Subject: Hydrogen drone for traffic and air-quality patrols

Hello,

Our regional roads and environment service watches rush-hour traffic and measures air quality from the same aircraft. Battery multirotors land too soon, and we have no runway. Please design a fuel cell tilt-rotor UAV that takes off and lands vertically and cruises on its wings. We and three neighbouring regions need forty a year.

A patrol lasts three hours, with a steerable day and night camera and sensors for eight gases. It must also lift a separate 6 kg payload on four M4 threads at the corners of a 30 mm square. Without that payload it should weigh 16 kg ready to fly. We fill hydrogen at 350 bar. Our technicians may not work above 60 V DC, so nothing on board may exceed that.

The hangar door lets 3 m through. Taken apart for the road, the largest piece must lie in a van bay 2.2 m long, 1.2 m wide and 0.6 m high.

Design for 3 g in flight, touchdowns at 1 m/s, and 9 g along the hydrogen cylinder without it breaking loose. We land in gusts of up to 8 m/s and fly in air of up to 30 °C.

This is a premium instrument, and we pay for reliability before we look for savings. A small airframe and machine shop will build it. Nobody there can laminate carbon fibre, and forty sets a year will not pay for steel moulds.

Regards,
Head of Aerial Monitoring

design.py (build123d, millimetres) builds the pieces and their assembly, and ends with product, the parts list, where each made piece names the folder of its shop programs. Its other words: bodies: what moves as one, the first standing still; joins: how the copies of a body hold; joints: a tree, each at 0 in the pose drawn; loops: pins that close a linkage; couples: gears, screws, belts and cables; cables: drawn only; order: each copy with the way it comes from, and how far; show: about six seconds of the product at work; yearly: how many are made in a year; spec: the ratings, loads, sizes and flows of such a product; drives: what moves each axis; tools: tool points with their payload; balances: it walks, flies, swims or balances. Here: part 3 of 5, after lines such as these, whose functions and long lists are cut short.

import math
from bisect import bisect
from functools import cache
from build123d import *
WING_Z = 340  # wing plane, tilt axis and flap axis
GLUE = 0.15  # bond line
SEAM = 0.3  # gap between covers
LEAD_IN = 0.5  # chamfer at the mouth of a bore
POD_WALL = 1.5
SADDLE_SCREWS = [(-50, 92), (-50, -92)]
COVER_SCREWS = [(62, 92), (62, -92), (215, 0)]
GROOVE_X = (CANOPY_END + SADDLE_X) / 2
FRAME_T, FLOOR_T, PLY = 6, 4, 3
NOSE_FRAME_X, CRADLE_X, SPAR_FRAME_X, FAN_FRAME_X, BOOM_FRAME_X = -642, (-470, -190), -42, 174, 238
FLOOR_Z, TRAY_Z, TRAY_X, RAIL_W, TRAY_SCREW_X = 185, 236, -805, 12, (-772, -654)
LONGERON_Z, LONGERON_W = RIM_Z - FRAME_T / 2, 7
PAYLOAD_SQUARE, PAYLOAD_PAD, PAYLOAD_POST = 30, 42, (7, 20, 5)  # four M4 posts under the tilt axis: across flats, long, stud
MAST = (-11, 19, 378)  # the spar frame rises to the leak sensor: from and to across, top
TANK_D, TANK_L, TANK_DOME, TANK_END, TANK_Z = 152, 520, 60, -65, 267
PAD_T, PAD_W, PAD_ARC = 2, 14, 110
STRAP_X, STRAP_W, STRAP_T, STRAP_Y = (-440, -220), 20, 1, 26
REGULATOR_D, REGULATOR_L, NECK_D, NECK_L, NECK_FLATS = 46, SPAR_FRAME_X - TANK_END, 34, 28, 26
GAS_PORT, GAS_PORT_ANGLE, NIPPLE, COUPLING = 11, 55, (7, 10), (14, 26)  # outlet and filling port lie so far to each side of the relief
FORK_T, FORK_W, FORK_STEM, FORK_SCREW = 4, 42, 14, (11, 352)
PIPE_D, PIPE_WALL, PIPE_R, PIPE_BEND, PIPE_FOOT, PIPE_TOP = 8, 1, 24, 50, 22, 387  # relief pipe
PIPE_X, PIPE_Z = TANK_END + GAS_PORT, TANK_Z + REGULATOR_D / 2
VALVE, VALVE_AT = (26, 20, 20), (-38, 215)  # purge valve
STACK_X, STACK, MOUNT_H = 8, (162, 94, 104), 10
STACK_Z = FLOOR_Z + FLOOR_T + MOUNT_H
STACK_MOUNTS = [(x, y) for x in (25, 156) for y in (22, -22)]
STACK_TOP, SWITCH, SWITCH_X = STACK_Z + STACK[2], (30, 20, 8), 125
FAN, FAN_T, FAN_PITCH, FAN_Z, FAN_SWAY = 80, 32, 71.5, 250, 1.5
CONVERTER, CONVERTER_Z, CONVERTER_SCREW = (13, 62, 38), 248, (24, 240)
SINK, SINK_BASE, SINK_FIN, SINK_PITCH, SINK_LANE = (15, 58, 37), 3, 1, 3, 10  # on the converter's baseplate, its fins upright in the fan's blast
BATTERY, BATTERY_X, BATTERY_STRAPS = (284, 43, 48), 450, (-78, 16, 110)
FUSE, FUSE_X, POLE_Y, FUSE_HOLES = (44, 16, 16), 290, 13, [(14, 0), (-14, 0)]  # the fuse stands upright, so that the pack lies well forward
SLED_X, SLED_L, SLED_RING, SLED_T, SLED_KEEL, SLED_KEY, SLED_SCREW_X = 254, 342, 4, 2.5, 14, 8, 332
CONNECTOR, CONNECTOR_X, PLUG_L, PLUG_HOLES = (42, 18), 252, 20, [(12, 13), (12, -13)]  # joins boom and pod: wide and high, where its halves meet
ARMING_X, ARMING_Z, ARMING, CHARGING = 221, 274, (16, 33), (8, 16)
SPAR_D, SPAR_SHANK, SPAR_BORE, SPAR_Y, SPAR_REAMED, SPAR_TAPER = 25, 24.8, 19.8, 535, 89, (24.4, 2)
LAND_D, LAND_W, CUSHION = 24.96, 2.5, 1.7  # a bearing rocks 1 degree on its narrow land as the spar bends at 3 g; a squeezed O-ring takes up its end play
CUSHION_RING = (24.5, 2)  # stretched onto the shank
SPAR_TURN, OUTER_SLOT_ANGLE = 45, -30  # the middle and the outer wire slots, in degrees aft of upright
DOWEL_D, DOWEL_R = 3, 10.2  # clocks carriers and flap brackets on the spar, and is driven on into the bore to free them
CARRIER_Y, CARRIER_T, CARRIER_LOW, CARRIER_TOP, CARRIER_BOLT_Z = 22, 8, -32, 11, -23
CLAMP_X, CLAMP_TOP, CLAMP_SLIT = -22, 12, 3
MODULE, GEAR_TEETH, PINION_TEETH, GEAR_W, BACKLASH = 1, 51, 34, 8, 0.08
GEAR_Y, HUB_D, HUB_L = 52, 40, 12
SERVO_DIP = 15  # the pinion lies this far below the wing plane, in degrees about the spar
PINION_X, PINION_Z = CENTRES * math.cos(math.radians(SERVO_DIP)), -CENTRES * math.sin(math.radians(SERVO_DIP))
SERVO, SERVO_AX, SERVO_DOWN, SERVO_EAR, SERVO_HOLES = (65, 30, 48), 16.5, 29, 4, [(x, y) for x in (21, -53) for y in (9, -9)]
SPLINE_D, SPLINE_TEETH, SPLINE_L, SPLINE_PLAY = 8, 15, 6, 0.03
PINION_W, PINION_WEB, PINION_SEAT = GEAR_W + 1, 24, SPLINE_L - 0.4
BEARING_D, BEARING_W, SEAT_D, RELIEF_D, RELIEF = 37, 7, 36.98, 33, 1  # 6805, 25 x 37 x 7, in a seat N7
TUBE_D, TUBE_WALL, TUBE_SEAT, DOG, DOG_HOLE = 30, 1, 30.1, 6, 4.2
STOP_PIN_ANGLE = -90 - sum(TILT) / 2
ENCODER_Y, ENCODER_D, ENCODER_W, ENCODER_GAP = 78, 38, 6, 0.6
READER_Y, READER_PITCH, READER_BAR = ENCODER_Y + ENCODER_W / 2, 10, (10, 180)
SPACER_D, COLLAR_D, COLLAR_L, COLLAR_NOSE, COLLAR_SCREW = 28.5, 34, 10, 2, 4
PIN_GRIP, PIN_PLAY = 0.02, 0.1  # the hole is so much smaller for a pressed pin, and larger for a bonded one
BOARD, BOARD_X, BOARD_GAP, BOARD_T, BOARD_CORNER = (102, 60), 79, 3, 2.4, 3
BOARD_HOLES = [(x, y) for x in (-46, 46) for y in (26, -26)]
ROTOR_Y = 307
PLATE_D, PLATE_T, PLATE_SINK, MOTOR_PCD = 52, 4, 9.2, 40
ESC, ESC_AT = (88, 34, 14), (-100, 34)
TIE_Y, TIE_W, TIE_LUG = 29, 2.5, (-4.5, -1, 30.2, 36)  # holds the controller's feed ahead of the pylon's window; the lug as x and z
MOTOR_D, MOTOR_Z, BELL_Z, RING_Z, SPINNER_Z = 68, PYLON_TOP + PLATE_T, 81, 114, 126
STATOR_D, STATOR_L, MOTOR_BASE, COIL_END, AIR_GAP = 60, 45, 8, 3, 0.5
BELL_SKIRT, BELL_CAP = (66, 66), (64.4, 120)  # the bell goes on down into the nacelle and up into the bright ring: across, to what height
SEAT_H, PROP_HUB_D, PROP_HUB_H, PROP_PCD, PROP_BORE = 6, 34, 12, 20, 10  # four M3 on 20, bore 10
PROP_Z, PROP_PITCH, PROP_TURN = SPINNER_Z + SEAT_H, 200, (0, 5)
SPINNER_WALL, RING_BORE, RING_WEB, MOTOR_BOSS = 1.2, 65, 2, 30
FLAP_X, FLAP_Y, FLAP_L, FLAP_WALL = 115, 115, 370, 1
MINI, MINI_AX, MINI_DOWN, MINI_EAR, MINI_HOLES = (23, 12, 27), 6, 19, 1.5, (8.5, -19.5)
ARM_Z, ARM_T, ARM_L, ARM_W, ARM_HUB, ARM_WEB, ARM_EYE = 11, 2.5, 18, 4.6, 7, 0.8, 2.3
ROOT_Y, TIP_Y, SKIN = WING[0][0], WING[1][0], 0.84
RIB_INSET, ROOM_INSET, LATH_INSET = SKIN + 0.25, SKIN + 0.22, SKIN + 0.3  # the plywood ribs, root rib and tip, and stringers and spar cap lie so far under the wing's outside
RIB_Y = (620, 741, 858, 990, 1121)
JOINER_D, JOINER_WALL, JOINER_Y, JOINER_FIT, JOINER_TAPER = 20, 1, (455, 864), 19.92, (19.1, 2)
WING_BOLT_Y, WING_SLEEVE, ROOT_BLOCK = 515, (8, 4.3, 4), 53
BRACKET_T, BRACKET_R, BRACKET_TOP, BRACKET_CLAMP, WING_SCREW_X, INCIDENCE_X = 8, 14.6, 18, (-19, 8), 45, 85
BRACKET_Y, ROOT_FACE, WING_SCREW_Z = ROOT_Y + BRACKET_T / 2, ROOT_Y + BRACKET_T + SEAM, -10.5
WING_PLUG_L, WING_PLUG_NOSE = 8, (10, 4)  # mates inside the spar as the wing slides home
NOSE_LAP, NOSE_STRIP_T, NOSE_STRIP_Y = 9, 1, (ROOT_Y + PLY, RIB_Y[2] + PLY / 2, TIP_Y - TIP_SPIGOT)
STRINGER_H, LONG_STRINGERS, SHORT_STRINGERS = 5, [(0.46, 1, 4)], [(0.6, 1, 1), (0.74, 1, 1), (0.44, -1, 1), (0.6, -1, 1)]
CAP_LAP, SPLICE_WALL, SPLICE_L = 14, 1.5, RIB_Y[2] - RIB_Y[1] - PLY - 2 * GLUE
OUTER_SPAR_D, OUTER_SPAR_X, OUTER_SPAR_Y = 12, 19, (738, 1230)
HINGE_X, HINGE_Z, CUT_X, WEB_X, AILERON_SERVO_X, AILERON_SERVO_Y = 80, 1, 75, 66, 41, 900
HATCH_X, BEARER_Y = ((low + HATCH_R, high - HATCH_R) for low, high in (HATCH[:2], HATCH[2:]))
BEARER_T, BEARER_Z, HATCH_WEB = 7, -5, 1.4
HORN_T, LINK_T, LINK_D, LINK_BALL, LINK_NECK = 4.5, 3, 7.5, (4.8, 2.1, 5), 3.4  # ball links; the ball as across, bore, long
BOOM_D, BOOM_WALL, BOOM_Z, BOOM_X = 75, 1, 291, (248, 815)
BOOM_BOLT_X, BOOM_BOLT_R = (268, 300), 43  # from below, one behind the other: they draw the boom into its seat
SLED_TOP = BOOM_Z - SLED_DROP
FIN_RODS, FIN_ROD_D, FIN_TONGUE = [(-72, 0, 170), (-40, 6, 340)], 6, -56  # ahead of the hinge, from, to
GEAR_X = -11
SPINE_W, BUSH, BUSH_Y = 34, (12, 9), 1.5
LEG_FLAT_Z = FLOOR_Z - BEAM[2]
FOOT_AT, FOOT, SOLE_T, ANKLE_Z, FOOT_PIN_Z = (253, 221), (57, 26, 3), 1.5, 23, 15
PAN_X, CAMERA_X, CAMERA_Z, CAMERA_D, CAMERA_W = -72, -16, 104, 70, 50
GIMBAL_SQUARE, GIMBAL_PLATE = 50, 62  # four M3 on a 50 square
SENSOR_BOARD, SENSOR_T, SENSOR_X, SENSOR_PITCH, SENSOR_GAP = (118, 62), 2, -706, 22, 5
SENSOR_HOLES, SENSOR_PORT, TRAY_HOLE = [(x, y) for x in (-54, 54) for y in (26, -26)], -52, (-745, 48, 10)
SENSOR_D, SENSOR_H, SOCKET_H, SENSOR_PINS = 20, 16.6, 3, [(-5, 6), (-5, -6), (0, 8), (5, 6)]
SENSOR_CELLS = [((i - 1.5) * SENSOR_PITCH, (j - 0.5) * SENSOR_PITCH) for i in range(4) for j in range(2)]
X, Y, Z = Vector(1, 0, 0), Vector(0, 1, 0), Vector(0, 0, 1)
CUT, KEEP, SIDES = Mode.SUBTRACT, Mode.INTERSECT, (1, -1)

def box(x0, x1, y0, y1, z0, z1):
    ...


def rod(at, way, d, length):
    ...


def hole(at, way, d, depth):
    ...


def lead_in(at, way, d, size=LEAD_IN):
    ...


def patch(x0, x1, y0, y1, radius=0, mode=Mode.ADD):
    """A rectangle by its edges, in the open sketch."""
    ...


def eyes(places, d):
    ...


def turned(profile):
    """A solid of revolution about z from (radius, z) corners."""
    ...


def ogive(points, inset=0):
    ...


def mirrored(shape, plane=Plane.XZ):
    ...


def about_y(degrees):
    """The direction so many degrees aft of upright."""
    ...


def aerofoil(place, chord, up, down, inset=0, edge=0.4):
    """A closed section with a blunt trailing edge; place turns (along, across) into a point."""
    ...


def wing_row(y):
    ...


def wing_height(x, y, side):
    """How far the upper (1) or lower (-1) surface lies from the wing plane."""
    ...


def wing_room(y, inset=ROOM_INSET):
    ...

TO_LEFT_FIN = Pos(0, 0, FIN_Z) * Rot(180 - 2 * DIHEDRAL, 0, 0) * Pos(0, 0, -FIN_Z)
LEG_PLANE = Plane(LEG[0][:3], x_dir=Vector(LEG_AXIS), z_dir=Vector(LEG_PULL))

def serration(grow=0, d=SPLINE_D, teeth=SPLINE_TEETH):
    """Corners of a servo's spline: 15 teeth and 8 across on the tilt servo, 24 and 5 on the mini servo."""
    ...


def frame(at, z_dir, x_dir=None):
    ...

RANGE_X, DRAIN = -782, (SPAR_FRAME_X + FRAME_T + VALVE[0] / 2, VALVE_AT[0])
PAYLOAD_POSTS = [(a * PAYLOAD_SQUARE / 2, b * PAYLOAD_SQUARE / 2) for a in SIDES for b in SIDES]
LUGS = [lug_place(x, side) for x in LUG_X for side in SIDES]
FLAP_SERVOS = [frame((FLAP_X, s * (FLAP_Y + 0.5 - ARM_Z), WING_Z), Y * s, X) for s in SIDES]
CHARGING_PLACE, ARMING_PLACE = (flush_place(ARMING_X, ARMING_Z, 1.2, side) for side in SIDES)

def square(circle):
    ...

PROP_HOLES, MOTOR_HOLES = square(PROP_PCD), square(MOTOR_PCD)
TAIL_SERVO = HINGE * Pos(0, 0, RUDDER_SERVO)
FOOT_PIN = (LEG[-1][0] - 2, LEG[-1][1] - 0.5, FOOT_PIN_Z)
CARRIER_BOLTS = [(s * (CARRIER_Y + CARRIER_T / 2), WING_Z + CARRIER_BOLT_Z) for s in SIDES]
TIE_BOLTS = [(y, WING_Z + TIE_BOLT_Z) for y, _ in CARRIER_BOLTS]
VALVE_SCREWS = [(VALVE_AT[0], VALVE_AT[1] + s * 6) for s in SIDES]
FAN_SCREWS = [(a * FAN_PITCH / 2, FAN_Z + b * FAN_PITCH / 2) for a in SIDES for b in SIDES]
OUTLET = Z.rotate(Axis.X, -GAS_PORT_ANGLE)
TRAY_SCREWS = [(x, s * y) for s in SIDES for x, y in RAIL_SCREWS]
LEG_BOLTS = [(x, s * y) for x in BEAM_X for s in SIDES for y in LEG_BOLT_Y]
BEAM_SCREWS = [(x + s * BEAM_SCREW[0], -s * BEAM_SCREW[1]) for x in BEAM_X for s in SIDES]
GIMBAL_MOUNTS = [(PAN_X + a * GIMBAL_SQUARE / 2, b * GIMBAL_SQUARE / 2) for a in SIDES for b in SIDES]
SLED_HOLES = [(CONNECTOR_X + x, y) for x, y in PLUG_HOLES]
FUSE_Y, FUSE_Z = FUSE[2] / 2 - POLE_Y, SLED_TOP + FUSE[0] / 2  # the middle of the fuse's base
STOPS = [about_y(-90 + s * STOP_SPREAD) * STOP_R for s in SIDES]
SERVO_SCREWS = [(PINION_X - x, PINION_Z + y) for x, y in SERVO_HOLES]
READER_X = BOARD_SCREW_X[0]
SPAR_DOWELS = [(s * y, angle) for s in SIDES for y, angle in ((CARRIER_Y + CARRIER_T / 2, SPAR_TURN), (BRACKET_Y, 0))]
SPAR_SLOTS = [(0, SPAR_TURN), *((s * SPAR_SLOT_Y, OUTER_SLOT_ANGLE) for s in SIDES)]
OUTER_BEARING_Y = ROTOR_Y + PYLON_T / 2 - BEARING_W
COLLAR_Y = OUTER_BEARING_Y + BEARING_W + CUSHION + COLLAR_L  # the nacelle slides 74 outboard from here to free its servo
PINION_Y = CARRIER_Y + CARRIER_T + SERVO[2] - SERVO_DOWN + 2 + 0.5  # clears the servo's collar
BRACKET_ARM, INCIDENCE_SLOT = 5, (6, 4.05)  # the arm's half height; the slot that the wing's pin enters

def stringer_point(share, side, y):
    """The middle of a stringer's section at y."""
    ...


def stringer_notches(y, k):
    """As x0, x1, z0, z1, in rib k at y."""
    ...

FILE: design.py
@cache
def make_root_rib_right():
    """Takes the end of the centre spar and the joiner; its face is set back for the flap bracket, but for the lug of the wing's second screw."""
    step, back, lug = BRACKET_CLAMP[0] - 7, ROOT_FACE + PLY, (WING_SCREW_X - 7, WING_SCREW_X + 7)
    with BuildPart() as rib:
        add(Solid.make_loft([wing_room(ROOT_Y), wing_room(ROOT_Y + ROOT_BLOCK, ROOM_INSET + 0.1)], True))
        for x0, x1, y in ((-90, step - 2, ROOT_Y + PLY), (-90, -17, back), (17, 200, back)):
            add(box(x0, x1, y, ROOT_Y + 100, -30, 30), mode=CUT)
        add(box(step, FLAP_X + 6, 0, ROOT_FACE, -30, 30) - box(*lug, 0, ROOT_FACE, -30, -BRACKET_ARM - 0.1), mode=CUT)
        add(rod((INCIDENCE_X, ROOT_FACE, 0), Y, 9, 14))
        add([box(x0, x1, ROOT_FACE, back, z0, z1) for x0, x1, z0, z1 in stringer_notches(ROOT_FACE, 0)], mode=CUT)
        hole((0, ROOT_Y, 0), Y, SPAR_SHANK + 0.2, SPAR_Y - ROOT_Y)
        lead_in((0, ROOT_FACE, 0), Y, SPAR_SHANK + 0.2, 1)
        hole((0, ROOT_Y, 0), Y, JOINER_D + 0.2, ROOT_BLOCK)
        hole((0, WING_BOLT_Y, 0), -Z, WING_SLEEVE[0] + PIN_PLAY, 30)
        with BuildSketch():  # for the wing bolt's lock nut
            with Locations((0, WING_BOLT_Y)):
                RegularPolygon(3.6, 6, major_radius=False)
        extrude(amount=30, mode=CUT)
        hole((INCIDENCE_X, ROOT_FACE, 0), Y, 4 + PIN_PLAY, 12)
        hole((WING_SCREW_X, BRACKET_Y, 0), -Z, 3.4, 30)
        hole((WING_SCREW_X, BRACKET_Y, WING_SCREW_Z), -Z, 6, 30)
    return rib.part


def make_root_rib_left():
    return mirrored(make_root_rib_right())


def rib_outline(k, inset=RIB_INSET):
    _, nose, tail, up, down = wing_row(RIB_Y[k] + PLY)
    return Face(aerofoil(lambda a, b: (nose + a, b, 0), tail - nose, up, down, inset, 0))


def wing_rib(k):
    """Flat, as (x, z); it fits the skins at its outboard face, and the nose strip at its nose."""
    _, nose, tail, _, _ = wing_row(RIB_Y[k] + PLY)
    short = 1 < k < len(RIB_Y) - 1
    with BuildPart() as rib:
        with BuildSketch():
            add(rib_outline(k))
            patch(nose - 1, nose + NOSE_LAP + SEAM, -30, 30, mode=CUT)
            add(rib_outline(k, ROOM_INSET + NOSE_STRIP_T + GLUE))
            patch(WEB_X if short else tail - 26, 200, -30, 30, mode=CUT)
            for notch in stringer_notches(RIB_Y[k], k):
                patch(*notch, mode=CUT)
            if RIB_Y[k] < JOINER_Y[1]:
                eyes([(0, 0)], JOINER_D + 0.2)
                patch(nose + 18, -16, -5, 7, 5, CUT)
            if RIB_Y[k] > OUTER_SPAR_Y[0]:
                eyes([(OUTER_SPAR_X, HINGE_Z)], OUTER_SPAR_D + 0.2)
            else:
                patch(-PLY / 2 - 0.1, PLY / 2 + 0.1, CAP_LAP, 30, mode=CUT)
            if k and not short:
                eyes([(HINGE_X, HINGE_Z)], 3 + PIN_PLAY)
        extrude(amount=PLY, dir=Z)
    return rib.part


def make_wing_rib_a():
    return wing_rib(0)


def make_wing_rib_b():
    return wing_rib(1)


def make_wing_rib_c():
    return wing_rib(2)


def make_wing_rib_d():
    return wing_rib(3)


def make_wing_rib_e():
    return wing_rib(4)


@cache
def nose_strip(k):
    """Both skins lap onto it along the leading edge. In two lengths, so that it goes into the printer"""
    ends = (NOSE_STRIP_Y[k] + 0.1, NOSE_STRIP_Y[k + 1] - 0.1)
    beyond = (ends[0] - 1, ends[1] + 1)
    with BuildPart() as lap:
        add(Solid.make_loft([wing_room(y) for y in ends], True))
        with BuildSketch():
            Polygon((-100, beyond[0]), *((wing_row(y)[1] + NOSE_LAP, y) for y in beyond), (-100, beyond[1]), align=None)
        extrude(amount=30, both=True, mode=KEEP)
        add(Solid.make_loft([wing_room(y, ROOM_INSET + NOSE_STRIP_T) for y in beyond], True), mode=CUT)
    return lap.part


def make_inner_nose_strip_right():
    return nose_strip(0)


def make_outer_nose_strip_right():
    return nose_strip(1)


def make_inner_nose_strip_left():
    return mirrored(nose_strip(0))


def make_outer_nose_strip_left():
    return mirrored(nose_strip(1))


def stringer(last):
    """Parts the skin into strips about 30 wide, which bear 6 MPa before they buckle; 3 g put 4 MPa on them."""
    with BuildPart() as lath:
        with BuildSketch():
            patch(0, RIB_Y[last] + PLY - ROOT_FACE, -STRINGER_H / 2, STRINGER_H / 2)
        extrude(amount=PLY)
    return lath.part


def make_long_stringer():
    return stringer(LONG_STRINGERS[0][2])


def make_short_stringer():
    return stringer(SHORT_STRINGERS[0][2])


def make_spar_cap():
    """Flat, as (y, z): bonds the upper skin to the joiner, and is halved into the first rib."""
    ends = (ROOT_Y + ROOT_BLOCK + GLUE, RIB_Y[1] - GLUE)
    with BuildPart() as cap:
        with BuildSketch():
            Polygon(*((y, JOINER_D / 2 + 0.05) for y in ends), *((y, wing_height(0, y, 1) - LATH_INSET) for y in ends[::-1]), align=None)
            patch(RIB_Y[0] - 0.1, RIB_Y[0] + PLY + 0.1, 0, CAP_LAP + 0.1, mode=CUT)
        extrude(amount=PLY)
    return cap.part


def make_spar_splice():
    """As (x, z): sleeves joiner and outer spar over the whole bay in which they overlap."""
    tubes = (((0, 0), JOINER_D + 0.2), ((OUTER_SPAR_X, HINGE_Z), OUTER_SPAR_D + 0.2))
    with BuildPart() as splice:
        with BuildSketch():
            for at, d in tubes:
                with Locations(at):
                    Circle(d / 2 + SPLICE_WALL)
            patch(0, OUTER_SPAR_X, HINGE_Z - 6, HINGE_Z + 6)
            add(rib_outline(2), mode=KEEP)
            for at, d in tubes:
                eyes([at], d)
        extrude(amount=SPLICE_L, dir=Z)
        for at, d in tubes:
            lead_in((*at, 0), Z, d, 0.3)
            lead_in((*at, SPLICE_L), -Z, d, 0.3)
    return splice.part


def make_rear_web():
    """Flat, as (y, z): closes the wing ahead of the aileron."""
    ends = (RIB_Y[1] + PLY, RIB_Y[4])
    with BuildPart() as web:
        with BuildSketch():
            Polygon(*[(y - ends[0], s * (wing_height(WEB_X + PLY, y, s) - SKIN - GLUE)) for s in (-1, 1) for y in ends[::-s]], align=None)
        extrude(amount=PLY, dir=Z)
    return web.part


def make_hatch_bearer():
    """Flat, as (x, z): spans from the outer spar to the rear web, and takes two of the hatch's screws. The servo's lead passes under its arch."""
    with BuildPart() as bearer:
        with BuildSketch():
            with Locations((OUTER_SPAR_X, HINGE_Z)):
                Circle(OUTER_SPAR_D / 2 + 2)
            patch(OUTER_SPAR_X, WEB_X - 0.1, BEARER_Z, 7)
            patch(HATCH_X[0] + 3.5, HATCH_X[1] - 3.5, BEARER_Z - 5, 3.5, 3, CUT)
            eyes([(OUTER_SPAR_X, HINGE_Z)], OUTER_SPAR_D + 0.2)
        extrude(amount=BEARER_T)
        for x in HATCH_X:
            hole((x, BEARER_Z, BEARER_T / 2), Y, 1.7, 6.5)
    return bearer.part


JOINER_END = [(JOINER_TAPER[0] / 2, 0), (JOINER_FIT / 2, JOINER_TAPER[1]), (JOINER_FIT / 2, SPAR_Y - JOINER_Y[0] + 1)]  # ground to slide in the spar


def make_wing_joiner():
    bore, length = JOINER_D / 2 - JOINER_WALL, JOINER_Y[1] - JOINER_Y[0]
    with BuildPart() as joiner:
        add(turned([(bore, 0), *JOINER_END, (JOINER_D / 2, JOINER_END[-1][1]), (JOINER_D / 2, length), (bore, length)]))
        hole((0, -JOINER_D, WING_BOLT_Y - JOINER_Y[0]), Y, 4.3, 2 * JOINER_D)
    return joiner.part



def sleeve(outside, bore, length):
    with BuildPart() as tube:
        add(rod((0, 0, 0), Z, outside, length))
        hole((0, 0, 0), Z, bore, length)
    return tube.part


def case(size, radius=2, holes=(), d=3):
    """A boxed unit standing on z = 0, with tapped holes in its base."""
    with BuildPart() as unit:
        with BuildSketch():
            RectangleRounded(*size[:2], radius)
        extrude(amount=size[2])
        for x, y in holes:
            hole((x, y, 0), Z, d, 8)
    return unit.part


def make_outer_spar():
    return sleeve(OUTER_SPAR_D, OUTER_SPAR_D - 2, OUTER_SPAR_Y[1] - OUTER_SPAR_Y[0])


def make_pushrod():
    length = HINGE_X - AILERON_SERVO_X
    with BuildPart() as link:
        add(rod((0, 0, 0), X, 2, length))
        for x, way in ((0, X), (length, -X)):
            add([rod((x, 0, -LINK_T / 2), Z, LINK_D, LINK_T), rod(X * x + way * 3, way, 4, 11)])
            with Locations((x, 0, 0)):
                Sphere(LINK_BALL[0] / 2 + 0.02, mode=CUT)
    return link.part


def make_link_ball():
    across, bore, length = LINK_BALL
    with BuildPart() as ball:
        add(rod((0, 0, 0), Z, LINK_NECK, length))
        with Locations((0, 0, length / 2)):
            Sphere(across / 2)
        hole((0, 0, 0), Z, bore, length)
    return ball.part


def make_wing_socket():
    with BuildPart() as socket:
        add(rod((0, 0, -SEAM), -Z, JOINER_D - 0.1, WING_PLUG_L))
        hole((0, 0, 0), -Z, WING_PLUG_NOSE[0] + 0.2, WING_PLUG_NOSE[1])
    return socket.part


def make_wing_plug():
    with BuildPart() as plug:
        add(rod((0, 0, 0), Z, JOINER_D - 2 * JOINER_WALL - 0.1, WING_PLUG_L))
        add(rod((0, 0, 0), -Z, *WING_PLUG_NOSE))
    return plug.part


def make_fin_rod(k):
    return sleeve(FIN_ROD_D, FIN_ROD_D - 2, FIN_RODS[k][2] - FIN_RODS[k][1] - 1)


def make_bearing_inner():
    return sleeve(28.8, SPAR_D, BEARING_W)


def make_bearing_outer():
    return sleeve(BEARING_D, 29, BEARING_W)


def make_encoder_ring():
    return sleeve(ENCODER_D, TUBE_D + 0.1, ENCODER_W)


def make_encoder_reader():
    """Hangs under z = 0."""
    with BuildPart() as reader:
        add(box(-4, 4, -READER_PITCH / 2 - 2.5, READER_PITCH / 2 + 2.5, -6, 0))
        add(box(ENCODER_D / 2 + ENCODER_GAP - READER_X, 4, -2.5, 2.5, -CARRIER_TOP - 3, -6))
        for s in SIDES:
            hole((0, s * READER_PITCH / 2, 0), -Z, 2, 6)
    return reader.part


def make_motor_stator():
    radius, low, top = STATOR_D / 2, MOTOR_BASE + COIL_END, MOTOR_BASE + COIL_END + STATOR_L
    with BuildPart() as stator:
        add(turned([(6.1, 0), (PLATE_D / 2, 0), (PLATE_D / 2, MOTOR_BASE), (13, MOTOR_BASE), (13, low), (radius, low), (radius, top), (6.1, top)]))
        add([Rot(0, 0, 15 * k) * box(19, radius + 1, -0.7, 0.7, low, top) for k in range(24)], mode=CUT)  # slots between the coils
        for x, y in MOTOR_HOLES:
            hole((x, y, 0), Z, 4, 7)
    return stator.part


def make_motor_bell():
    rim, low, top, cap, boss = (z - MOTOR_Z for z in (BELL_SKIRT[1], BELL_Z, RING_Z - 0.3, BELL_CAP[1], SPINNER_Z))
    bore, iron = STATOR_D / 2 + AIR_GAP, MOTOR_BASE + COIL_END + STATOR_L
    hub, roof = iron + 1, iron + COIL_END + AIR_GAP
    with BuildPart() as bell:
        add(turned([(0, 2), (6, 2), (6, hub), (MOTOR_BOSS / 2, hub), (MOTOR_BOSS / 2, roof), (bore, roof), (bore, rim), (BELL_SKIRT[0] / 2, rim), (BELL_SKIRT[0] / 2, low),
                    (MOTOR_D / 2, low), (MOTOR_D / 2, top), (BELL_CAP[0] / 2, top), (BELL_CAP[0] / 2, cap), (MOTOR_BOSS / 2, cap), (MOTOR_BOSS / 2, boss),
                    (PROP_BORE / 2 - 0.02, boss), (PROP_BORE / 2 - 0.02, boss + 16), (0, boss + 16)]))
        for x, y in PROP_HOLES:
            hole((x, y, boss), -Z, 3, 11)
    return bell.part

def make_motor_controller():
    """Its tabs lie on z = 0 and its finned heat plate faces +z."""
    with BuildPart() as unit:
        add(box(-ESC[0] / 2, ESC[0] / 2, -ESC[1] / 2, ESC[1] / 2, -ESC[2] / 2, ESC[2] / 2))
        add([box(-ESC[0] / 2, ESC[0] / 2, y - 1, y + 1, ESC[2] / 2 - 3, ESC[2]) for y in range(-14, 15, 4)], mode=CUT)
        for s in SIDES:
            add(box(s * ESC[0] / 2, s * (ESC[0] / 2 + 7.5), -4, 4, 0, 2))
            hole((s * (ESC[0] / 2 + 4), 0, 0), Z, 3.2, 2)
    return unit.part


def make_tilt_servo_case():
    top = SERVO[2] - SERVO_DOWN
    with BuildPart() as unit:
        with BuildSketch(Plane.XY.offset(-SERVO_DOWN)):
            patch(SERVO_AX - SERVO[0], SERVO_AX, -SERVO[1] / 2, SERVO[1] / 2, 3.2)
        extrude(amount=SERVO[2])
        with BuildSketch():
            patch(SERVO_HOLES[2][0] - 4.5, SERVO_HOLES[0][0] + 4.5, -SERVO[1] / 2 + 1, SERVO[1] / 2 - 1, 3)
            eyes(SERVO_HOLES, 4.5)
        extrude(amount=SERVO_EAR)
        add(rod((0, 0, top), Z, 18, 2))
        hole((0, 0, top - 6), Z, SPLINE_D + 0.2, 8)
    return unit.part


def make_tilt_servo_output():
    top = SERVO[2] - SERVO_DOWN + 2
    with BuildPart() as output:
        add(rod((0, 0, top - 7.9), Z, SPLINE_D, 8))
        add(rod((0, 0, top + 0.1), Z, 11, 0.4))
        with BuildSketch(Plane.XY.offset(top + 0.5)):
            Polygon(*serration(), align=None)
        extrude(amount=SPLINE_L - 0.5)
        hole((0, 0, top + SPLINE_L), -Z, 4, 10)
    return output.part


def make_mini_servo_case():
    top = MINI[2] - MINI_DOWN
    with BuildPart() as unit:
        add(box(MINI_AX - MINI[0], MINI_AX, -MINI[1] / 2, MINI[1] / 2, -MINI_DOWN, top))
        with BuildSketch():
            patch(MINI_HOLES[1] - 2.5, MINI_HOLES[0] + 2.5, -4, 4, 1)
            eyes([(x, 0) for x in MINI_HOLES], 2.4)
        extrude(amount=MINI_EAR)
        add(rod((0, 0, top), Z, 8, 1))
        hole((0, 0, top - 4), Z, 5.1, 5)
    return unit.part


def make_mini_servo_output():
    with BuildPart() as output:
        add(rod((0, 0, MINI[2] - MINI_DOWN - 3.9), Z, 5, 5))
        with BuildSketch(Plane.XY.offset(ARM_Z)):
            Polygon(*serration(0, 5, 24), align=None)
        extrude(amount=-2)
        hole((0, 0, ARM_Z), -Z, 2, 5.5)
    return output.part


def make_servo_arm():
    """Sits on the mini servo's 5 mm spline, and points along +x."""
    top = MINI[2] - MINI_DOWN
    with BuildPart() as arm:
        add(rod((0, 0, top + 1.2), Z, ARM_HUB, ARM_Z + ARM_T - top - 1.2))
        with BuildSketch(Plane.XY.offset(ARM_Z)):
            with Locations((ARM_L / 2, 0)):
                SlotCenterToCenter(ARM_L, ARM_W)
            eyes([(ARM_L, 0)], ARM_EYE)
        extrude(amount=ARM_T)
        with BuildSketch(Plane.XY.offset(ARM_Z)):
            Polygon(*serration(0.02, 5, 24), align=None)
        extrude(amount=-2, mode=CUT)
        hole((0, 0, top), Z, 2.2, 9)
        hole((0, 0, ARM_Z + ARM_WEB), Z, 4.2, 3)
    return arm.part


def make_tank():
    """Along z, its M18 x 1.5 neck at z = 0."""
    def outline(r, a, b, dome):
        arc = [(r * math.sin(t), dome * (1 - math.cos(t))) for t in (k * math.pi / 12 for k in range(7))]
        near, far = [(x, 0, a - z) for x, z in arc], [(x, 0, b + z) for x, z in arc[::-1]]
        edges = [Edge.make_spline(near, [X, -Z]), Edge.make_line(near[-1], far[0]), Edge.make_spline(far, [-Z, -X]), Edge.make_line(far[-1], near[0])]
        return Solid.revolve(Face(Wire(edges)), 360, Axis.Z)
    with BuildPart() as tank:
        add(outline(TANK_D / 2, -6, -TANK_L, TANK_DOME))
        add(rod((0, 0, 0), -Z, 32, 14))
        add(outline(TANK_D / 2 - 6, -22, 8 - TANK_L, TANK_DOME - 6), mode=CUT)
        hole((0, 0, 0), -Z, 18, 26)
    return tank.part


def make_regulator():
    """Its body stops against the spar frame, and its neck passes through; the relief points along +x."""
    ports, radius, groove = (0, 0, GAS_PORT), REGULATOR_D / 2, REGULATOR_L + FRAME_T
    with BuildPart() as unit:
        add([rod((0, 0, 0), Z, REGULATOR_D, REGULATOR_L), rod((0, 0, REGULATOR_L), Z, NECK_D, NECK_L), rod((0, 0, 0), -Z, 18, 18)])
        add([box(-30, 30, s * NECK_FLATS / 2, s * 30, groove - 1, groove + FORK_T + SEAM) for s in SIDES], mode=CUT)
        add(rod(ports, X.rotate(Axis.Z, GAS_PORT_ANGLE), 12, radius + 12))  # filling port
        add(rod(ports, X.rotate(Axis.Z, -GAS_PORT_ANGLE), NIPPLE[0], radius + NIPPLE[1]))
        add(rod(ports, X, 15, radius + 12))  # compression fitting of the relief
        hole((radius, 0, GAS_PORT), X, PIPE_D, 12)
    return unit.part


def make_gas_coupling():
    with BuildPart() as coupling:
        add(rod((0, 0, 0), Z, *COUPLING))
        hole((0, 0, 0), Z, *NIPPLE)
        hole((0, 0, 0), Z, 4, COUPLING[1])
    return coupling.part


def make_relief_cap():
    with BuildPart() as cap:
        add([rod((0, 0, 0), Z, PIPE_D, 1), rod((0, 0, 0), -Z, PIPE_D - 2 * PIPE_WALL + 0.05, 5)])
    return cap.part


def make_valve():
    return case((VALVE[2], VALVE[1], VALVE[0]), 2, [(6, 0), (-6, 0)], 4)


def make_stack():
    with BuildPart() as stack:
        add(box(0, STACK[0], -STACK[1] / 2, STACK[1] / 2, 0, STACK[2]))
        add([box(-1, STACK[0] + 1, y - 2, y + 2, 14, STACK[2] - 12) for y in range(-28, 29, 7)], mode=CUT)  # air channels
        for x, y in STACK_MOUNTS:
            hole((x - STACK_X, y, 0), Z, 3, 8)
        for y, z in FAN_SCREWS:
            hole((STACK[0], y, z - STACK_Z), -X, 4, 10)
    return stack.part


def make_fan():
    with BuildPart() as fan:
        with BuildSketch():
            RectangleRounded(FAN, FAN, 4)
            Circle(FAN / 2 - 2, mode=CUT)
            Circle(16)
            eyes(square(FAN_PITCH * math.sqrt(2)), 4.4)
            with PolarLocations(26.5, 7):
                Rectangle(25, 2)
        extrude(amount=FAN_T)
    return fan.part


def make_buffer():
    with BuildPart() as buffer:
        add(rod((0, 0, 0), Z, 9, MOUNT_H))
        add(rod((0, 0, MOUNT_H), Z, 3, 5))
        hole((0, 0, 0), Z, 3, 5)
    return buffer.part


def band(outline, width):
    with BuildPart() as strap:
        with BuildSketch():
            add(offset(outline, STRAP_T + 0.02, mode=Mode.PRIVATE))
            add(offset(outline, 0.02, mode=Mode.PRIVATE), mode=CUT)
        extrude(amount=width / 2, both=True)
    return strap.part


def make_tank_strap():
    r, corner = TANK_D / 2, Vector(STRAP_Y + 0.1, FLOOR_Z - TANK_Z)
    touch = corner.normalized().rotate(Axis.Z, math.degrees(math.acos(r / corner.length))) * r
    points = [Vector(-touch.X, touch.Y), Vector(-corner.X, corner.Y), corner, touch]
    edges = [*(Edge.make_line(a, b) for a, b in zip(points, points[1:])), Edge.make_three_point_arc(touch, (0, r, 0), points[0])]
    return band(Face(Wire(edges)), STRAP_W)


def make_battery_strap():
    return band(Face(Wire.make_polygon([(a * BATTERY[1] / 2, z, 0) for a, z in ((-1, -SLED_T), (1, -SLED_T), (1, BATTERY[2]), (-1, BATTERY[2]))])), STRAP_W)


def make_cable_tie():
    """Round the lug in the panel's front and the controller's three wires, as (x, z)."""
    x0, x1, low, top = TIE_LUG
    with BuildPart() as tie:
        add(band(Face(Wire.make_polygon([(-7.8, low - 5.2), (2.6, low - 5.2), (2.6, low + 2.3), (x1, top), (x0, top), (-7.8, low - 0.7)])), TIE_W))
        add(box(3, 7.2, low - 4, low + 1, -2.3, 2.3))
    return tie.part


def make_main_fuse():
    return case(FUSE, 3, FUSE_HOLES)


ARMING_PINS = box(1.5 - ARMING[0] / 2, ARMING[0] / 2 - 1.5, 1.5 - ARMING[1] / 2, ARMING[1] / 2 - 1.5, -9, 0)


def make_arming_socket():
    with BuildPart() as socket:
        add(box(-ARMING[0] / 2, ARMING[0] / 2, -ARMING[1] / 2, ARMING[1] / 2, -16, 0))
        add(ARMING_PINS, mode=CUT)
    return socket.part


def make_arming_plug():
    with BuildPart() as plug:
        add(ARMING_PINS)
        add(box(-ARMING[0] / 2, ARMING[0] / 2, -ARMING[1] / 2, ARMING[1] / 2, 0, 7))
    return plug.part


def make_charging_socket():
    with BuildPart() as socket:
        add(box(-CHARGING[0] / 2, CHARGING[0] / 2, -CHARGING[1] / 2, CHARGING[1] / 2, -14, 1))
    return socket.part


def connector_nose(play=0):
    return box(-8, 0, 2 - play - CONNECTOR[0] / 2, CONNECTOR[0] / 2 - 2 + play, 2 - play, CONNECTOR[1] - 2 + play)


def make_boom_socket():
    with BuildPart() as socket:
        add(box(BOOM_FRAME_X - CONNECTOR_X, -SEAM, -CONNECTOR[0] / 2, CONNECTOR[0] / 2, 0, CONNECTOR[1]))
        add(connector_nose(LEAD_IN), mode=CUT)
    return socket.part


def make_boom_plug():
    with BuildPart() as plug:
        add(connector_nose())
        chamfer(plug.faces().sort_by(Axis.X)[0].edges(), 1)
        add(box(0, PLUG_L, -CONNECTOR[0] / 2, CONNECTOR[0] / 2, 0, CONNECTOR[1]))
        for x, y in PLUG_HOLES:
            hole((x, y, 0), Z, 3, 8)
    return plug.part


def make_payload_post():
    flats, length, stud = PAYLOAD_POST
    with BuildPart() as post:
        with BuildSketch():
            RegularPolygon(flats / 2, 6, major_radius=False)
        extrude(amount=length)
        add(rod((0, 0, 0), -Z, 4, stud))
        hole((0, 0, length), -Z, 4, 10)
    return post.part


def make_gas_sensor():
    with BuildPart() as cell:
        add(rod((0, 0, 0), Z, SENSOR_D, SENSOR_H))
        add([rod((x, y, 0), -Z, 1.5, SOCKET_H - 0.2) for x, y in SENSOR_PINS])
        hole((0, 0, SENSOR_H), -Z, 14, 0.6)
    return cell.part


def make_sensor_socket():
    with BuildPart() as socket:
        with BuildSketch():
            Circle(SENSOR_D / 2)
            eyes(SENSOR_PINS, 1.5 - PIN_GRIP)
        extrude(amount=SOCKET_H)
    return socket.part


def make_converter():
    with BuildPart() as unit:
        add(case(CONVERTER[::-1], 3))
        for s in SIDES:
            hole((CONVERTER_SCREW[1] - CONVERTER_Z, s * CONVERTER_SCREW[0], 0), Z, 4.4, CONVERTER[0])
    return unit.part


def make_heat_sink():
    """Its base lies on z = 0, and its fins run along x; they are cut away round the two screws."""
    high, wide, length = SINK
    x, y = CONVERTER_SCREW[1] - CONVERTER_Z, CONVERTER_SCREW[0]
    with BuildPart() as sink:
        with BuildSketch():
            Rectangle(length, wide)
            eyes([(x, s * y) for s in SIDES], 4.5)
        extrude(amount=SINK_BASE)
        with BuildSketch(Plane.XY.offset(SINK_BASE)):
            with GridLocations(0, SINK_PITCH, 1, (wide - SINK_FIN) // SINK_PITCH + 1):
                Rectangle(length, SINK_FIN)
            with Locations(*[(x, s * y) for s in SIDES]):
                Rectangle(SINK_LANE, SINK_LANE, mode=CUT)
        extrude(amount=high - SINK_BASE)
    return sink.part


def make_aerial():
    with BuildPart() as puck:
        add(turned([(0, 0), (22, 0), (22, 10), (18, 14), (0, 14)]))
    return puck.part


# The gimbal's four parts are drawn about the point where its pan and roll axes cross
GIMBAL_TOP = FLOOR_Z - MOUNT_H - CAMERA_Z


def make_gimbal_base():
    with BuildPart() as base:
        with BuildSketch(Plane.XY.offset(GIMBAL_TOP)):
            RectangleRounded(GIMBAL_PLATE, GIMBAL_PLATE, 6)
            eyes(square(GIMBAL_SQUARE * math.sqrt(2)), 3)
        extrude(amount=-6)
        add(rod((0, 0, 49), Z, 50, GIMBAL_TOP - 54))
        hole((0, 0, 49), Z, 12.1, 10)
    return base.part


def make_gimbal_arm():
    with BuildPart() as arm:
        add(turned([(0, 42), (16, 42), (20, 45), (20, 48.6), (6, 48.6), (6, 58.9), (0, 58.9)]))
        with BuildSketch(Plane.XZ) as side:
            Polygon((10, 47.5), (10, 42.5), (24, 41), (40, 15), (40, 6), (48, 6), (48, 18), (28, 47.5), align=None)
            fillet([v for v in side.vertices() if 20 < v.X < 30], 5)
        extrude(amount=7, both=True)
        add(frame((36, 0, 0), X) * turned([(4.05, 0), (12, 0), (12, 12), (9, 15), (0, 15), (0, 8), (4.05, 8)]))
    return arm.part


def make_gimbal_yoke():
    cheek = CAMERA_W / 2 + 0.5
    with BuildPart() as yoke:
        add(frame((22, 0, 0), X) * turned([(0, 0), (11, 0), (11, 13.6), (4, 13.6), (4, 21.9), (0, 21.9)]))
        with BuildSketch() as fork:
            patch(CAMERA_X - 20, 25, -cheek - 5, cheek + 5, 16)
            patch(CAMERA_X - 40, 20, -cheek - 0.5, cheek + 0.5, 11, CUT)
            patch(CAMERA_X - 40, CAMERA_X, -50, 50, mode=CUT)
        extrude(amount=7, both=True)
        for s in SIDES:
            add(frame((CAMERA_X, s * cheek, 0), Y * s) * ogive([(23, 0), (21, 4), (15, 8), (6, 10)]))
            hole((CAMERA_X, s * cheek, 0), Y * s, 8.1, 5)
    return yoke.part


def make_gimbal_camera():
    r, half = CAMERA_D / 2, CAMERA_W / 2
    with BuildPart() as ball:
        add(frame((CAMERA_X, 0, 0), Y) * ogive([(r - 8, -half), (r - 2, -half + 9), (r, 0), (r - 2, half - 9), (r - 8, half)]))
        add(rod((CAMERA_X, -half - 5.4, 0), Y, 8, CAMERA_W + 10.8))
        hole((CAMERA_X - r + 4, 7, 0), -X, 18, 10)  # daylight and night lens
        hole((CAMERA_X - r + 4, -11, 0), -X, 11, 10)  # infrared lens
    return ball.part


def make_cushion_ring():
    with BuildPart() as ring:
        Torus(sum(CUSHION_RING) / 2, CUSHION_RING[1] / 2)
    return ring.part


def make_dowel(size):
    return make_fastener("ISO8734 {}x{}".format(*size))


# Standard fasteners. Heads: diameter and height by thread
HEADS = {"ISO4762": {2: (3.8, 2), 3: (5.5, 3), 4: (7, 4), 5: (8.5, 5)}, "ISO7380": {3: (5.7, 1.65), 4: (7.6, 2.2), 5: (9.5, 2.75)},
         "TAPPING": {2.2: (4.2, 1.8), 2.9: (5.5, 2.4)}, "ISO10642": {4: (8.96, 2.48)}}
NUTS = {"ISO4032": {2: 1.6, 3: 2.4, 4: 3.2}, "ISO10511": {3: 4, 4: 5}}  # height by thread


@cache
def make_fastener(name):
    kind, size = name.split()
    d, length = (float(v) for v in (size.lstrip("M") + "x0").split("x")[:2])
    if kind in ("ISO2338", "ISO8734"):
        profile = [(0, 0), (d / 2 - 0.3, 0), (d / 2, 0.3), (d / 2, length - 0.3), (d / 2 - 0.3, length), (0, length)]
    elif kind == "INSERT":
        profile = [(d / 2, 0), (d / 2 + 0.5, 0), (d / 2 + 0.5, -length), (d / 2, -length)]
    elif kind == "ISO7089":
        profile = [(d / 2 + 0.15, 0), (4.5, 0), (4.5, 0.8), (d / 2 + 0.15, 0.8)]
    elif kind in NUTS:
        profile = [(d / 2, 0), (0.82 * d, 0), (0.82 * d, NUTS[kind][d]), (d / 2, NUTS[kind][d])]
    else:
        across, high = HEADS[kind][d] if kind in HEADS else (d, 0)
        head = {"ISO4026": [(d / 2, 0), (0, 0)], "ISO10642": [(d / 2, -high), (across / 2, 0), (0, 0)],
                "ISO4762": [(d / 2, 0), (across / 2, 0), (across / 2, high * 0.9), (across * 0.45, high), (0, high)]}
        dome = [(d / 2, 0), (across / 2, 0), (across / 2, high * 0.25), (across * 0.4, high * 0.7), (across * 0.25, high), (0, high)]
        point = (0.1 * d, 0.8 * d) if kind == "TAPPING" else (0.38 * d, 0.12 * d)
        profile = [(0, -length), (point[0], -length), (d / 2, point[1] - length), *head.get(kind, dome)]
    with BuildPart() as fastener:
        add(turned(profile))
        if kind in NUTS:
            with BuildSketch():
                RegularPolygon({2: 4, 3: 5.5, 4: 7}[d] / 2, 6, major_radius=False)
                Circle(d / 2, mode=CUT)
            extrude(amount=0.8 * d)
        elif kind in HEADS or kind == "ISO4026":
            with BuildSketch(Plane.XY.offset(profile[-1][1])):
                RegularPolygon(0.28 * d, 6, major_radius=False)
            extrude(amount=-0.35 * d, mode=CUT)
    return fastener.part


# ---------------------------------------------------------------- where the copies stand; the right side's come first

def both(places):
    return [p for s in SIDES for p in (lambda got: got if isinstance(got, list) else [got])(places(s))]


def on_spar(y, s, x_dir=X, way=1):
    return frame((0, s * y, WING_Z), Y * s * way, x_dir)


def on_rotor(z, s, turn=True):
    return Pos(0, s * ROTOR_Y, WING_Z + z) * Rot(0, 0, PROP_TURN[s < 0] * turn)


def upright(y, thick, s):
    """For a flat piece drawn as (x, z) about the spar, lying from y outward."""
    return frame((0, y + thick if s > 0 else -y, WING_Z), -Y, X)


def across(x):
    return frame((x, 0, 0), X, Y)


def leg_place(end, s):
    flip = Vector(end, s, 1)
    origin, along, pull = (Vector(*(a * b for a, b in zip(v, flip))) for v in (LEG_PLANE.origin, LEG_PLANE.x_dir, LEG_PLANE.z_dir))
    return frame(origin + X * GEAR_X, pull, along)


def foot_place(end, s):
    return Pos(GEAR_X + end * FOOT_AT[0], s * FOOT_AT[1], 0) * Rot(0, 0, 90 - 90 * end)


LEGS_A, LEGS_B = [(1, 1), (-1, -1)], [(1, -1), (-1, 1)]
PINION_PHASE = SERVO_DIP - 90 + ((90 + SERVO_DIP - STOP_PIN_ANGLE) * GEAR_TEETH / 360 + 0.5) * 360 / PINION_TEETH
SERVO_Y, FLOOR_TOP, TRAY_TOP, BOARD_Z = CARRIER_Y + CARRIER_T, FLOOR_Z + FLOOR_T, TRAY_Z + PLY, WING_Z + CARRIER_TOP + BOARD_GAP
WASHER_T = 0.8
ON_WING, IN_PLACE = [Pos(0, 0, WING_Z)], [Location()]
ON_GIMBAL = [Pos(PAN_X, 0, CAMERA_Z)]
ON_TANK = [frame((TANK_END, 0, TANK_Z), X, Z)]
ON_SENSORS = frame((SENSOR_X, 0, TRAY_Z - SENSOR_GAP), -Z, X)
SOCKETS = [ON_SENSORS * Pos(x, y, SENSOR_T) * Rot(0, 0, 180 * (y < 0)) for x, y in SENSOR_CELLS]
FINS = [Location(), TO_LEFT_FIN]
AILERON_SERVOS = both(lambda s: frame((AILERON_SERVO_X, s * AILERON_SERVO_Y, WING_Z + HINGE_Z), -Y * s, -X))
TAIL_SERVOS = [turn * TAIL_SERVO for turn in FINS]
MINI_SERVOS = FLAP_SERVOS + TAIL_SERVOS + AILERON_SERVOS
ARMS = [*(frame(p.position, Y * s, Z) for p, s in zip(FLAP_SERVOS, SIDES)), *TAIL_SERVOS, *(frame(p.position, -Y * s, -Z) for p, s in zip(AILERON_SERVOS, SIDES))]
WING_NUT_Z = SPAR_SHANK / 2 + 0.03  # nut and sleeve bear on the spar itself, so the bolt clamps no plastic
UNDER_WING = both(lambda s: frame((0, s * WING_BOLT_Y, WING_Z - WING_NUT_Z), -Z))
LINK_Z = WING_Z + HINGE_Z - ARM_L
CARRIER_ENDS = [*(frame((SPAR_FRAME_X, y, z), -X) for y, z in CARRIER_BOLTS), *(frame((BOOM_X[0], y, z), X) for y, z in TIE_BOLTS)]
ON_CONNECTOR = [Pos(CONNECTOR_X, 0, SLED_TOP)]


def on_pinion(y, s):
    return frame((PINION_X, s * y, WING_Z + PINION_Z), Y * s, about_y(PINION_PHASE))


def bearings(s):
    return [on_spar(GEAR_Y, s), on_spar(OUTER_BEARING_Y, s)]


def under_boom(x, radius):
    return frame((x, 0, BOOM_Z - radius), -Z)


def on_link(x, y, s, way=1):
    return frame((x, s * y, LINK_Z), Y * s * way, X)


def spar_dowel(y, angle):
    return frame(Vector(0, y, WING_Z) + about_y(angle) * DOWEL_R, about_y(angle))


def stringer_place(share, side, last, s):
    start, end = (Vector(p.X, s * p.Y, WING_Z + p.Z) for p in (stringer_point(share, side, y) for y in (ROOT_FACE, RIB_Y[last] + PLY)))
    return frame(start, (end - start).cross(Z), end - start) * Pos(0, 0, -PLY / 2)


def dog_screw(y, way, s):
    return frame(Vector(0, s * y, WING_Z) + way * (TUBE_D / 2 + 4.8), way)


PLACES = {
    **{name: IN_PLACE for name in ("Hull", "Canopy", "Canopy hoop", "Nose cap", "Deck", "Saddle", "Rear cover", "Boom collar", "Tail cone")},
    "Nose frame": [across(NOSE_FRAME_X)], "Front cradle": [across(CRADLE_X[0])], "Rear cradle": [across(CRADLE_X[1])],
    "Spar frame": [across(SPAR_FRAME_X)], "Fan frame": [across(FAN_FRAME_X)], "Boom frame": [across(BOOM_FRAME_X)],
    "Longeron": [Pos(0, 0, LONGERON_Z), frame((0, 0, LONGERON_Z + FRAME_T), -Z, X)],
    "Tray rail": [Pos(0, 0, TRAY_Z - FRAME_T), frame((0, 0, TRAY_Z), -Z, X)],
    "Tray nut": [frame((x, y, TRAY_Z - FRAME_T), -Z) for x, y in TRAY_SCREWS], "Tray screw": [Pos(x, y, TRAY_TOP) for x, y in TRAY_SCREWS],
    "Nose tray": [Pos(0, 0, TRAY_Z)], "Tank floor": [Pos(0, 0, FLOOR_Z)], "Keel floor": [Pos(0, 0, FLOOR_Z)],
    "Canopy lug": LUGS, "Lug insert": [p * Pos(0, 0, -POD_WALL - 0.3) for p in LUGS], "Canopy screw": [p * Pos(0, 0, 0.05) for p in LUGS],
    "Deck insert": [Pos(x, y, WING_Z) for x, y in SADDLE_SCREWS + COVER_SCREWS], "Cover screw": [Pos(x, y, WING_Z + 3) for x, y in SADDLE_SCREWS + COVER_SCREWS],
    "Leg frame": [Pos(0, 0, LEG_FLAT_Z)], "Cable bush": [Pos(PAN_X, BUSH_Y, LEG_FLAT_Z)], "Beam washer": [Pos(x, y, FLOOR_TOP) for x, y in BEAM_SCREWS],
    "Beam screw": [Pos(x, y, FLOOR_TOP + WASHER_T) for x, y in BEAM_SCREWS], "Payload post": [frame((x, y, LEG_FLAT_Z), -Z) for x, y in PAYLOAD_POSTS],
    "Leg A": [leg_place(*p) for p in LEGS_A], "Leg B": [leg_place(*p) for p in LEGS_B], "Leg bolt": [Pos(x, y, FLOOR_Z) for x, y in LEG_BOLTS],
    "Foot A": [foot_place(*p) for p in LEGS_A], "Foot B": [foot_place(*p) for p in LEGS_B], "Sole": [foot_place(*p) for p in LEGS_A + LEGS_B],
    "Foot pin": [frame((GEAR_X + end * FOOT_PIN[0], s * (FOOT_PIN[1] - 7), FOOT_PIN_Z), Y * s) for end, s in LEGS_A + LEGS_B],
    # hydrogen plant and battery
    "Tank": ON_TANK, "Regulator": ON_TANK, "Tank pad": [Pos(x + FRAME_T / 2, 0, TANK_Z) * Rot(90 - PAD_ARC / 2, 0, 0) for x in CRADLE_X],
    "Tank strap": [frame((x, 0, TANK_Z), X, Y) for x in STRAP_X],
    "Relief pipe": [Pos(PIPE_X, 0, PIPE_Z)], "Relief cap": [Pos(GROOVE_X, 0, PIPE_TOP)], "Gas coupling": [frame(Vector(PIPE_X, 0, TANK_Z) + OUTLET * REGULATOR_D / 2, OUTLET)],
    "Neck fork": [across(SPAR_FRAME_X + FRAME_T)], "Fork screw": [frame((SPAR_FRAME_X, *FORK_SCREW), -X)],
    "Gas valve": [frame((SPAR_FRAME_X + FRAME_T, *VALVE_AT), X, Z)], "Valve screw": [frame((SPAR_FRAME_X, y, z), -X) for y, z in VALVE_SCREWS],
    "Stack": [Pos(STACK_X, 0, STACK_Z)], "Load switch": [Pos(SWITCH_X, 0, STACK_TOP)], "Fan seal": [across(FAN_FRAME_X + FRAME_T)],
    "Rubber buffer": [*(Pos(x, y, FLOOR_TOP) for x, y in STACK_MOUNTS), *(frame((x, y, FLOOR_Z), -Z) for x, y in GIMBAL_MOUNTS)],
    "Buffer screw": [*(frame((x, y, FLOOR_Z), -Z) for x, y in STACK_MOUNTS), *(Pos(x, y, FLOOR_TOP) for x, y in GIMBAL_MOUNTS)],
    "Fan": [frame((STACK_X + STACK[0], 0, FAN_Z), X, Y)], "Fan screw": [frame((STACK_X + STACK[0] + FAN_T, y, z), X) for y, z in FAN_SCREWS],
    "Converter": [frame((BOOM_FRAME_X, 0, CONVERTER_Z), -X, Z)], "Heat sink": [frame((BOOM_FRAME_X - CONVERTER[0], 0, CONVERTER_Z), -X, Z)],
    "Converter screw": both(lambda s: frame((BOOM_FRAME_X - CONVERTER[0] - SINK_BASE, s * CONVERTER_SCREW[0], CONVERTER_SCREW[1]), -X)),
    "Converter nut": both(lambda s: frame((BOOM_FRAME_X + FRAME_T, s * CONVERTER_SCREW[0], CONVERTER_SCREW[1]), X)),
    "Leak sensor": [frame((SPAR_FRAME_X, 0, MAST[2] - 8), -X, Z)],
    "Servo regulator": [frame((129, CARRIER_Y, 322), -Y, X)], "Cell controller": [frame((129, -CARRIER_Y, 322), Y, X)],
    "Arming socket": [ARMING_PLACE], "Arming plug": [ARMING_PLACE], "Charging socket": [CHARGING_PLACE], "Boom socket": ON_CONNECTOR, "Boom plug": ON_CONNECTOR,
    "Battery sled": [Pos(SLED_X, 0, BOOM_Z)], "Battery": [Pos(BATTERY_X, 0, SLED_TOP)],
    "Main fuse": [frame((FUSE_X, FUSE_Y, FUSE_Z), -Y, Z)],
    "Fuse screw": [*(frame((FUSE_X, FUSE_Y + SLED_T, FUSE_Z + z), Y) for z, _ in FUSE_HOLES), *(frame((x, y, SLED_TOP - SLED_T), -Z) for x, y in SLED_HOLES)],
    "Battery strap": [frame((BATTERY_X + x, 0, SLED_TOP), X, Y) for x in BATTERY_STRAPS],
    "Sled insert": [under_boom(x, BOOM_D / 2 - BOOM_WALL - 0.2) for x in BOOM_BOLT_X], "Boom bolt": [under_boom(x, BOOM_BOLT_R) for x in BOOM_BOLT_X],
    "Keel insert": [under_boom(SLED_SCREW_X, BOOM_D / 2 - BOOM_WALL - 0.2)], "Sled screw": [under_boom(SLED_SCREW_X, BOOM_D / 2)],
    # boards and avionics
    "Power board": [Pos(BOARD_X, 0, BOARD_Z)], "Board spacer": [Pos(BOARD_X + x, y, BOARD_Z - BOARD_GAP) for x, y in BOARD_HOLES if x > 0],
    "Board screw": [Pos(BOARD_X + x, y, BOARD_Z + BOARD_T) for x, y in BOARD_HOLES],
    "Sensor board": [ON_SENSORS], "Sensor socket": SOCKETS, "Gas sensor": [p * Pos(0, 0, SOCKET_H) for p in SOCKETS],
    "Sensor spacer": [Pos(SENSOR_X + x, y, TRAY_Z - SENSOR_GAP) for x, y in SENSOR_HOLES],
    "Sensor screw": [Pos(SENSOR_X + x, y, TRAY_TOP) for x, y in SENSOR_HOLES], "Sensor nut": [ON_SENSORS * Pos(x, y, SENSOR_T) for x, y in SENSOR_HOLES],
    "Autopilot": [Pos(-694, 0, TRAY_TOP)], "Aerial": [Pos(-780, 0, TRAY_TOP)], "Telemetry radio": [Pos(-690, -48, TRAY_TOP)],
    "Video transmitter": [Pos(-690, 48, TRAY_TOP)], "Receiver": [Pos(-746, 14, TRAY_TOP)], "Airspeed sensor": [Pos(-746, -14, TRAY_TOP)],
    "Rangefinder": [frame((RANGE_X, 0, TRAY_Z), -Z, X)],
    **{f"Gimbal {part}": ON_GIMBAL for part in ("base", "arm", "yoke", "camera")},
    # wing centre
    "Carrier side": both(lambda s: upright(CARRIER_Y, CARRIER_T, s)), "Centre spar": [frame((0, 0, WING_Z), about_y(SPAR_TURN), Y)],
    "Slot liner": [frame((0, y, WING_Z), about_y(angle), Y) for y, angle in SPAR_SLOTS],
    "Carrier dowel": [spar_dowel(*at) for at in SPAR_DOWELS[::2]], "Bracket dowel": [spar_dowel(*at) for at in SPAR_DOWELS[1::2]],
    "Flap bracket": both(lambda s: upright(ROOT_Y, BRACKET_T, s)), "Bracket screw": both(lambda s: Pos(BRACKET_CLAMP[0], s * BRACKET_Y, WING_Z + BRACKET_CLAMP[1])),
    "Clamp screw": [Pos(CLAMP_X, y, WING_Z + CLAMP_TOP) for y, _ in CARRIER_BOLTS],
    "Carrier bush": [frame((SPAR_FRAME_X, y, z), X) for y, z in CARRIER_BOLTS],
    "Carrier washer": CARRIER_ENDS, "Carrier bolt": [p * Pos(0, 0, WASHER_T) for p in CARRIER_ENDS[:2]],
    "Tie bolt": [p * Pos(0, 0, WASHER_T) for p in CARRIER_ENDS[2:]], "Tie tube": [frame((FAN_FRAME_X, y, z), X) for y, z in TIE_BOLTS],
    "Stop pin": both(lambda s: [frame((p.X, s * CARRIER_Y, WING_Z + p.Z), Y * s) for p in STOPS]),
    "Tilt servo case": both(lambda s: frame((PINION_X, s * SERVO_Y, WING_Z + PINION_Z), Y * s, -X)),
    "Tilt servo output": both(lambda s: on_pinion(SERVO_Y, s)),
    "Tilt servo screw": both(lambda s: [frame((x, s * (SERVO_Y + SERVO_EAR), WING_Z + z), Y * s) for x, z in SERVO_SCREWS]),
    "Tilt pinion": both(lambda s: on_pinion(PINION_Y, s)), "Pinion washer": both(lambda s: on_pinion(PINION_Y + PINION_SEAT, s)),
    "Pinion screw": both(lambda s: on_pinion(PINION_Y + PINION_SEAT + WASHER_T, s)),
    "Spar spacer": both(lambda s: on_spar(SERVO_Y, s)), "Spar collar": both(lambda s: on_spar(COLLAR_Y, s, -Z, -1)),
    "Cushion ring": both(lambda s: on_spar(COLLAR_Y - COLLAR_L - CUSHION / 2, s)),
    "Collar screw": both(lambda s: frame((0, s * (COLLAR_Y - COLLAR_SCREW), WING_Z - SPAR_SHANK / 2 - 5), -Z)),
    "Reader bar": [Pos(READER_X, 0, BOARD_Z - BOARD_GAP)], "Encoder reader": both(lambda s: Pos(READER_X, s * READER_Y, BOARD_Z - BOARD_GAP)),
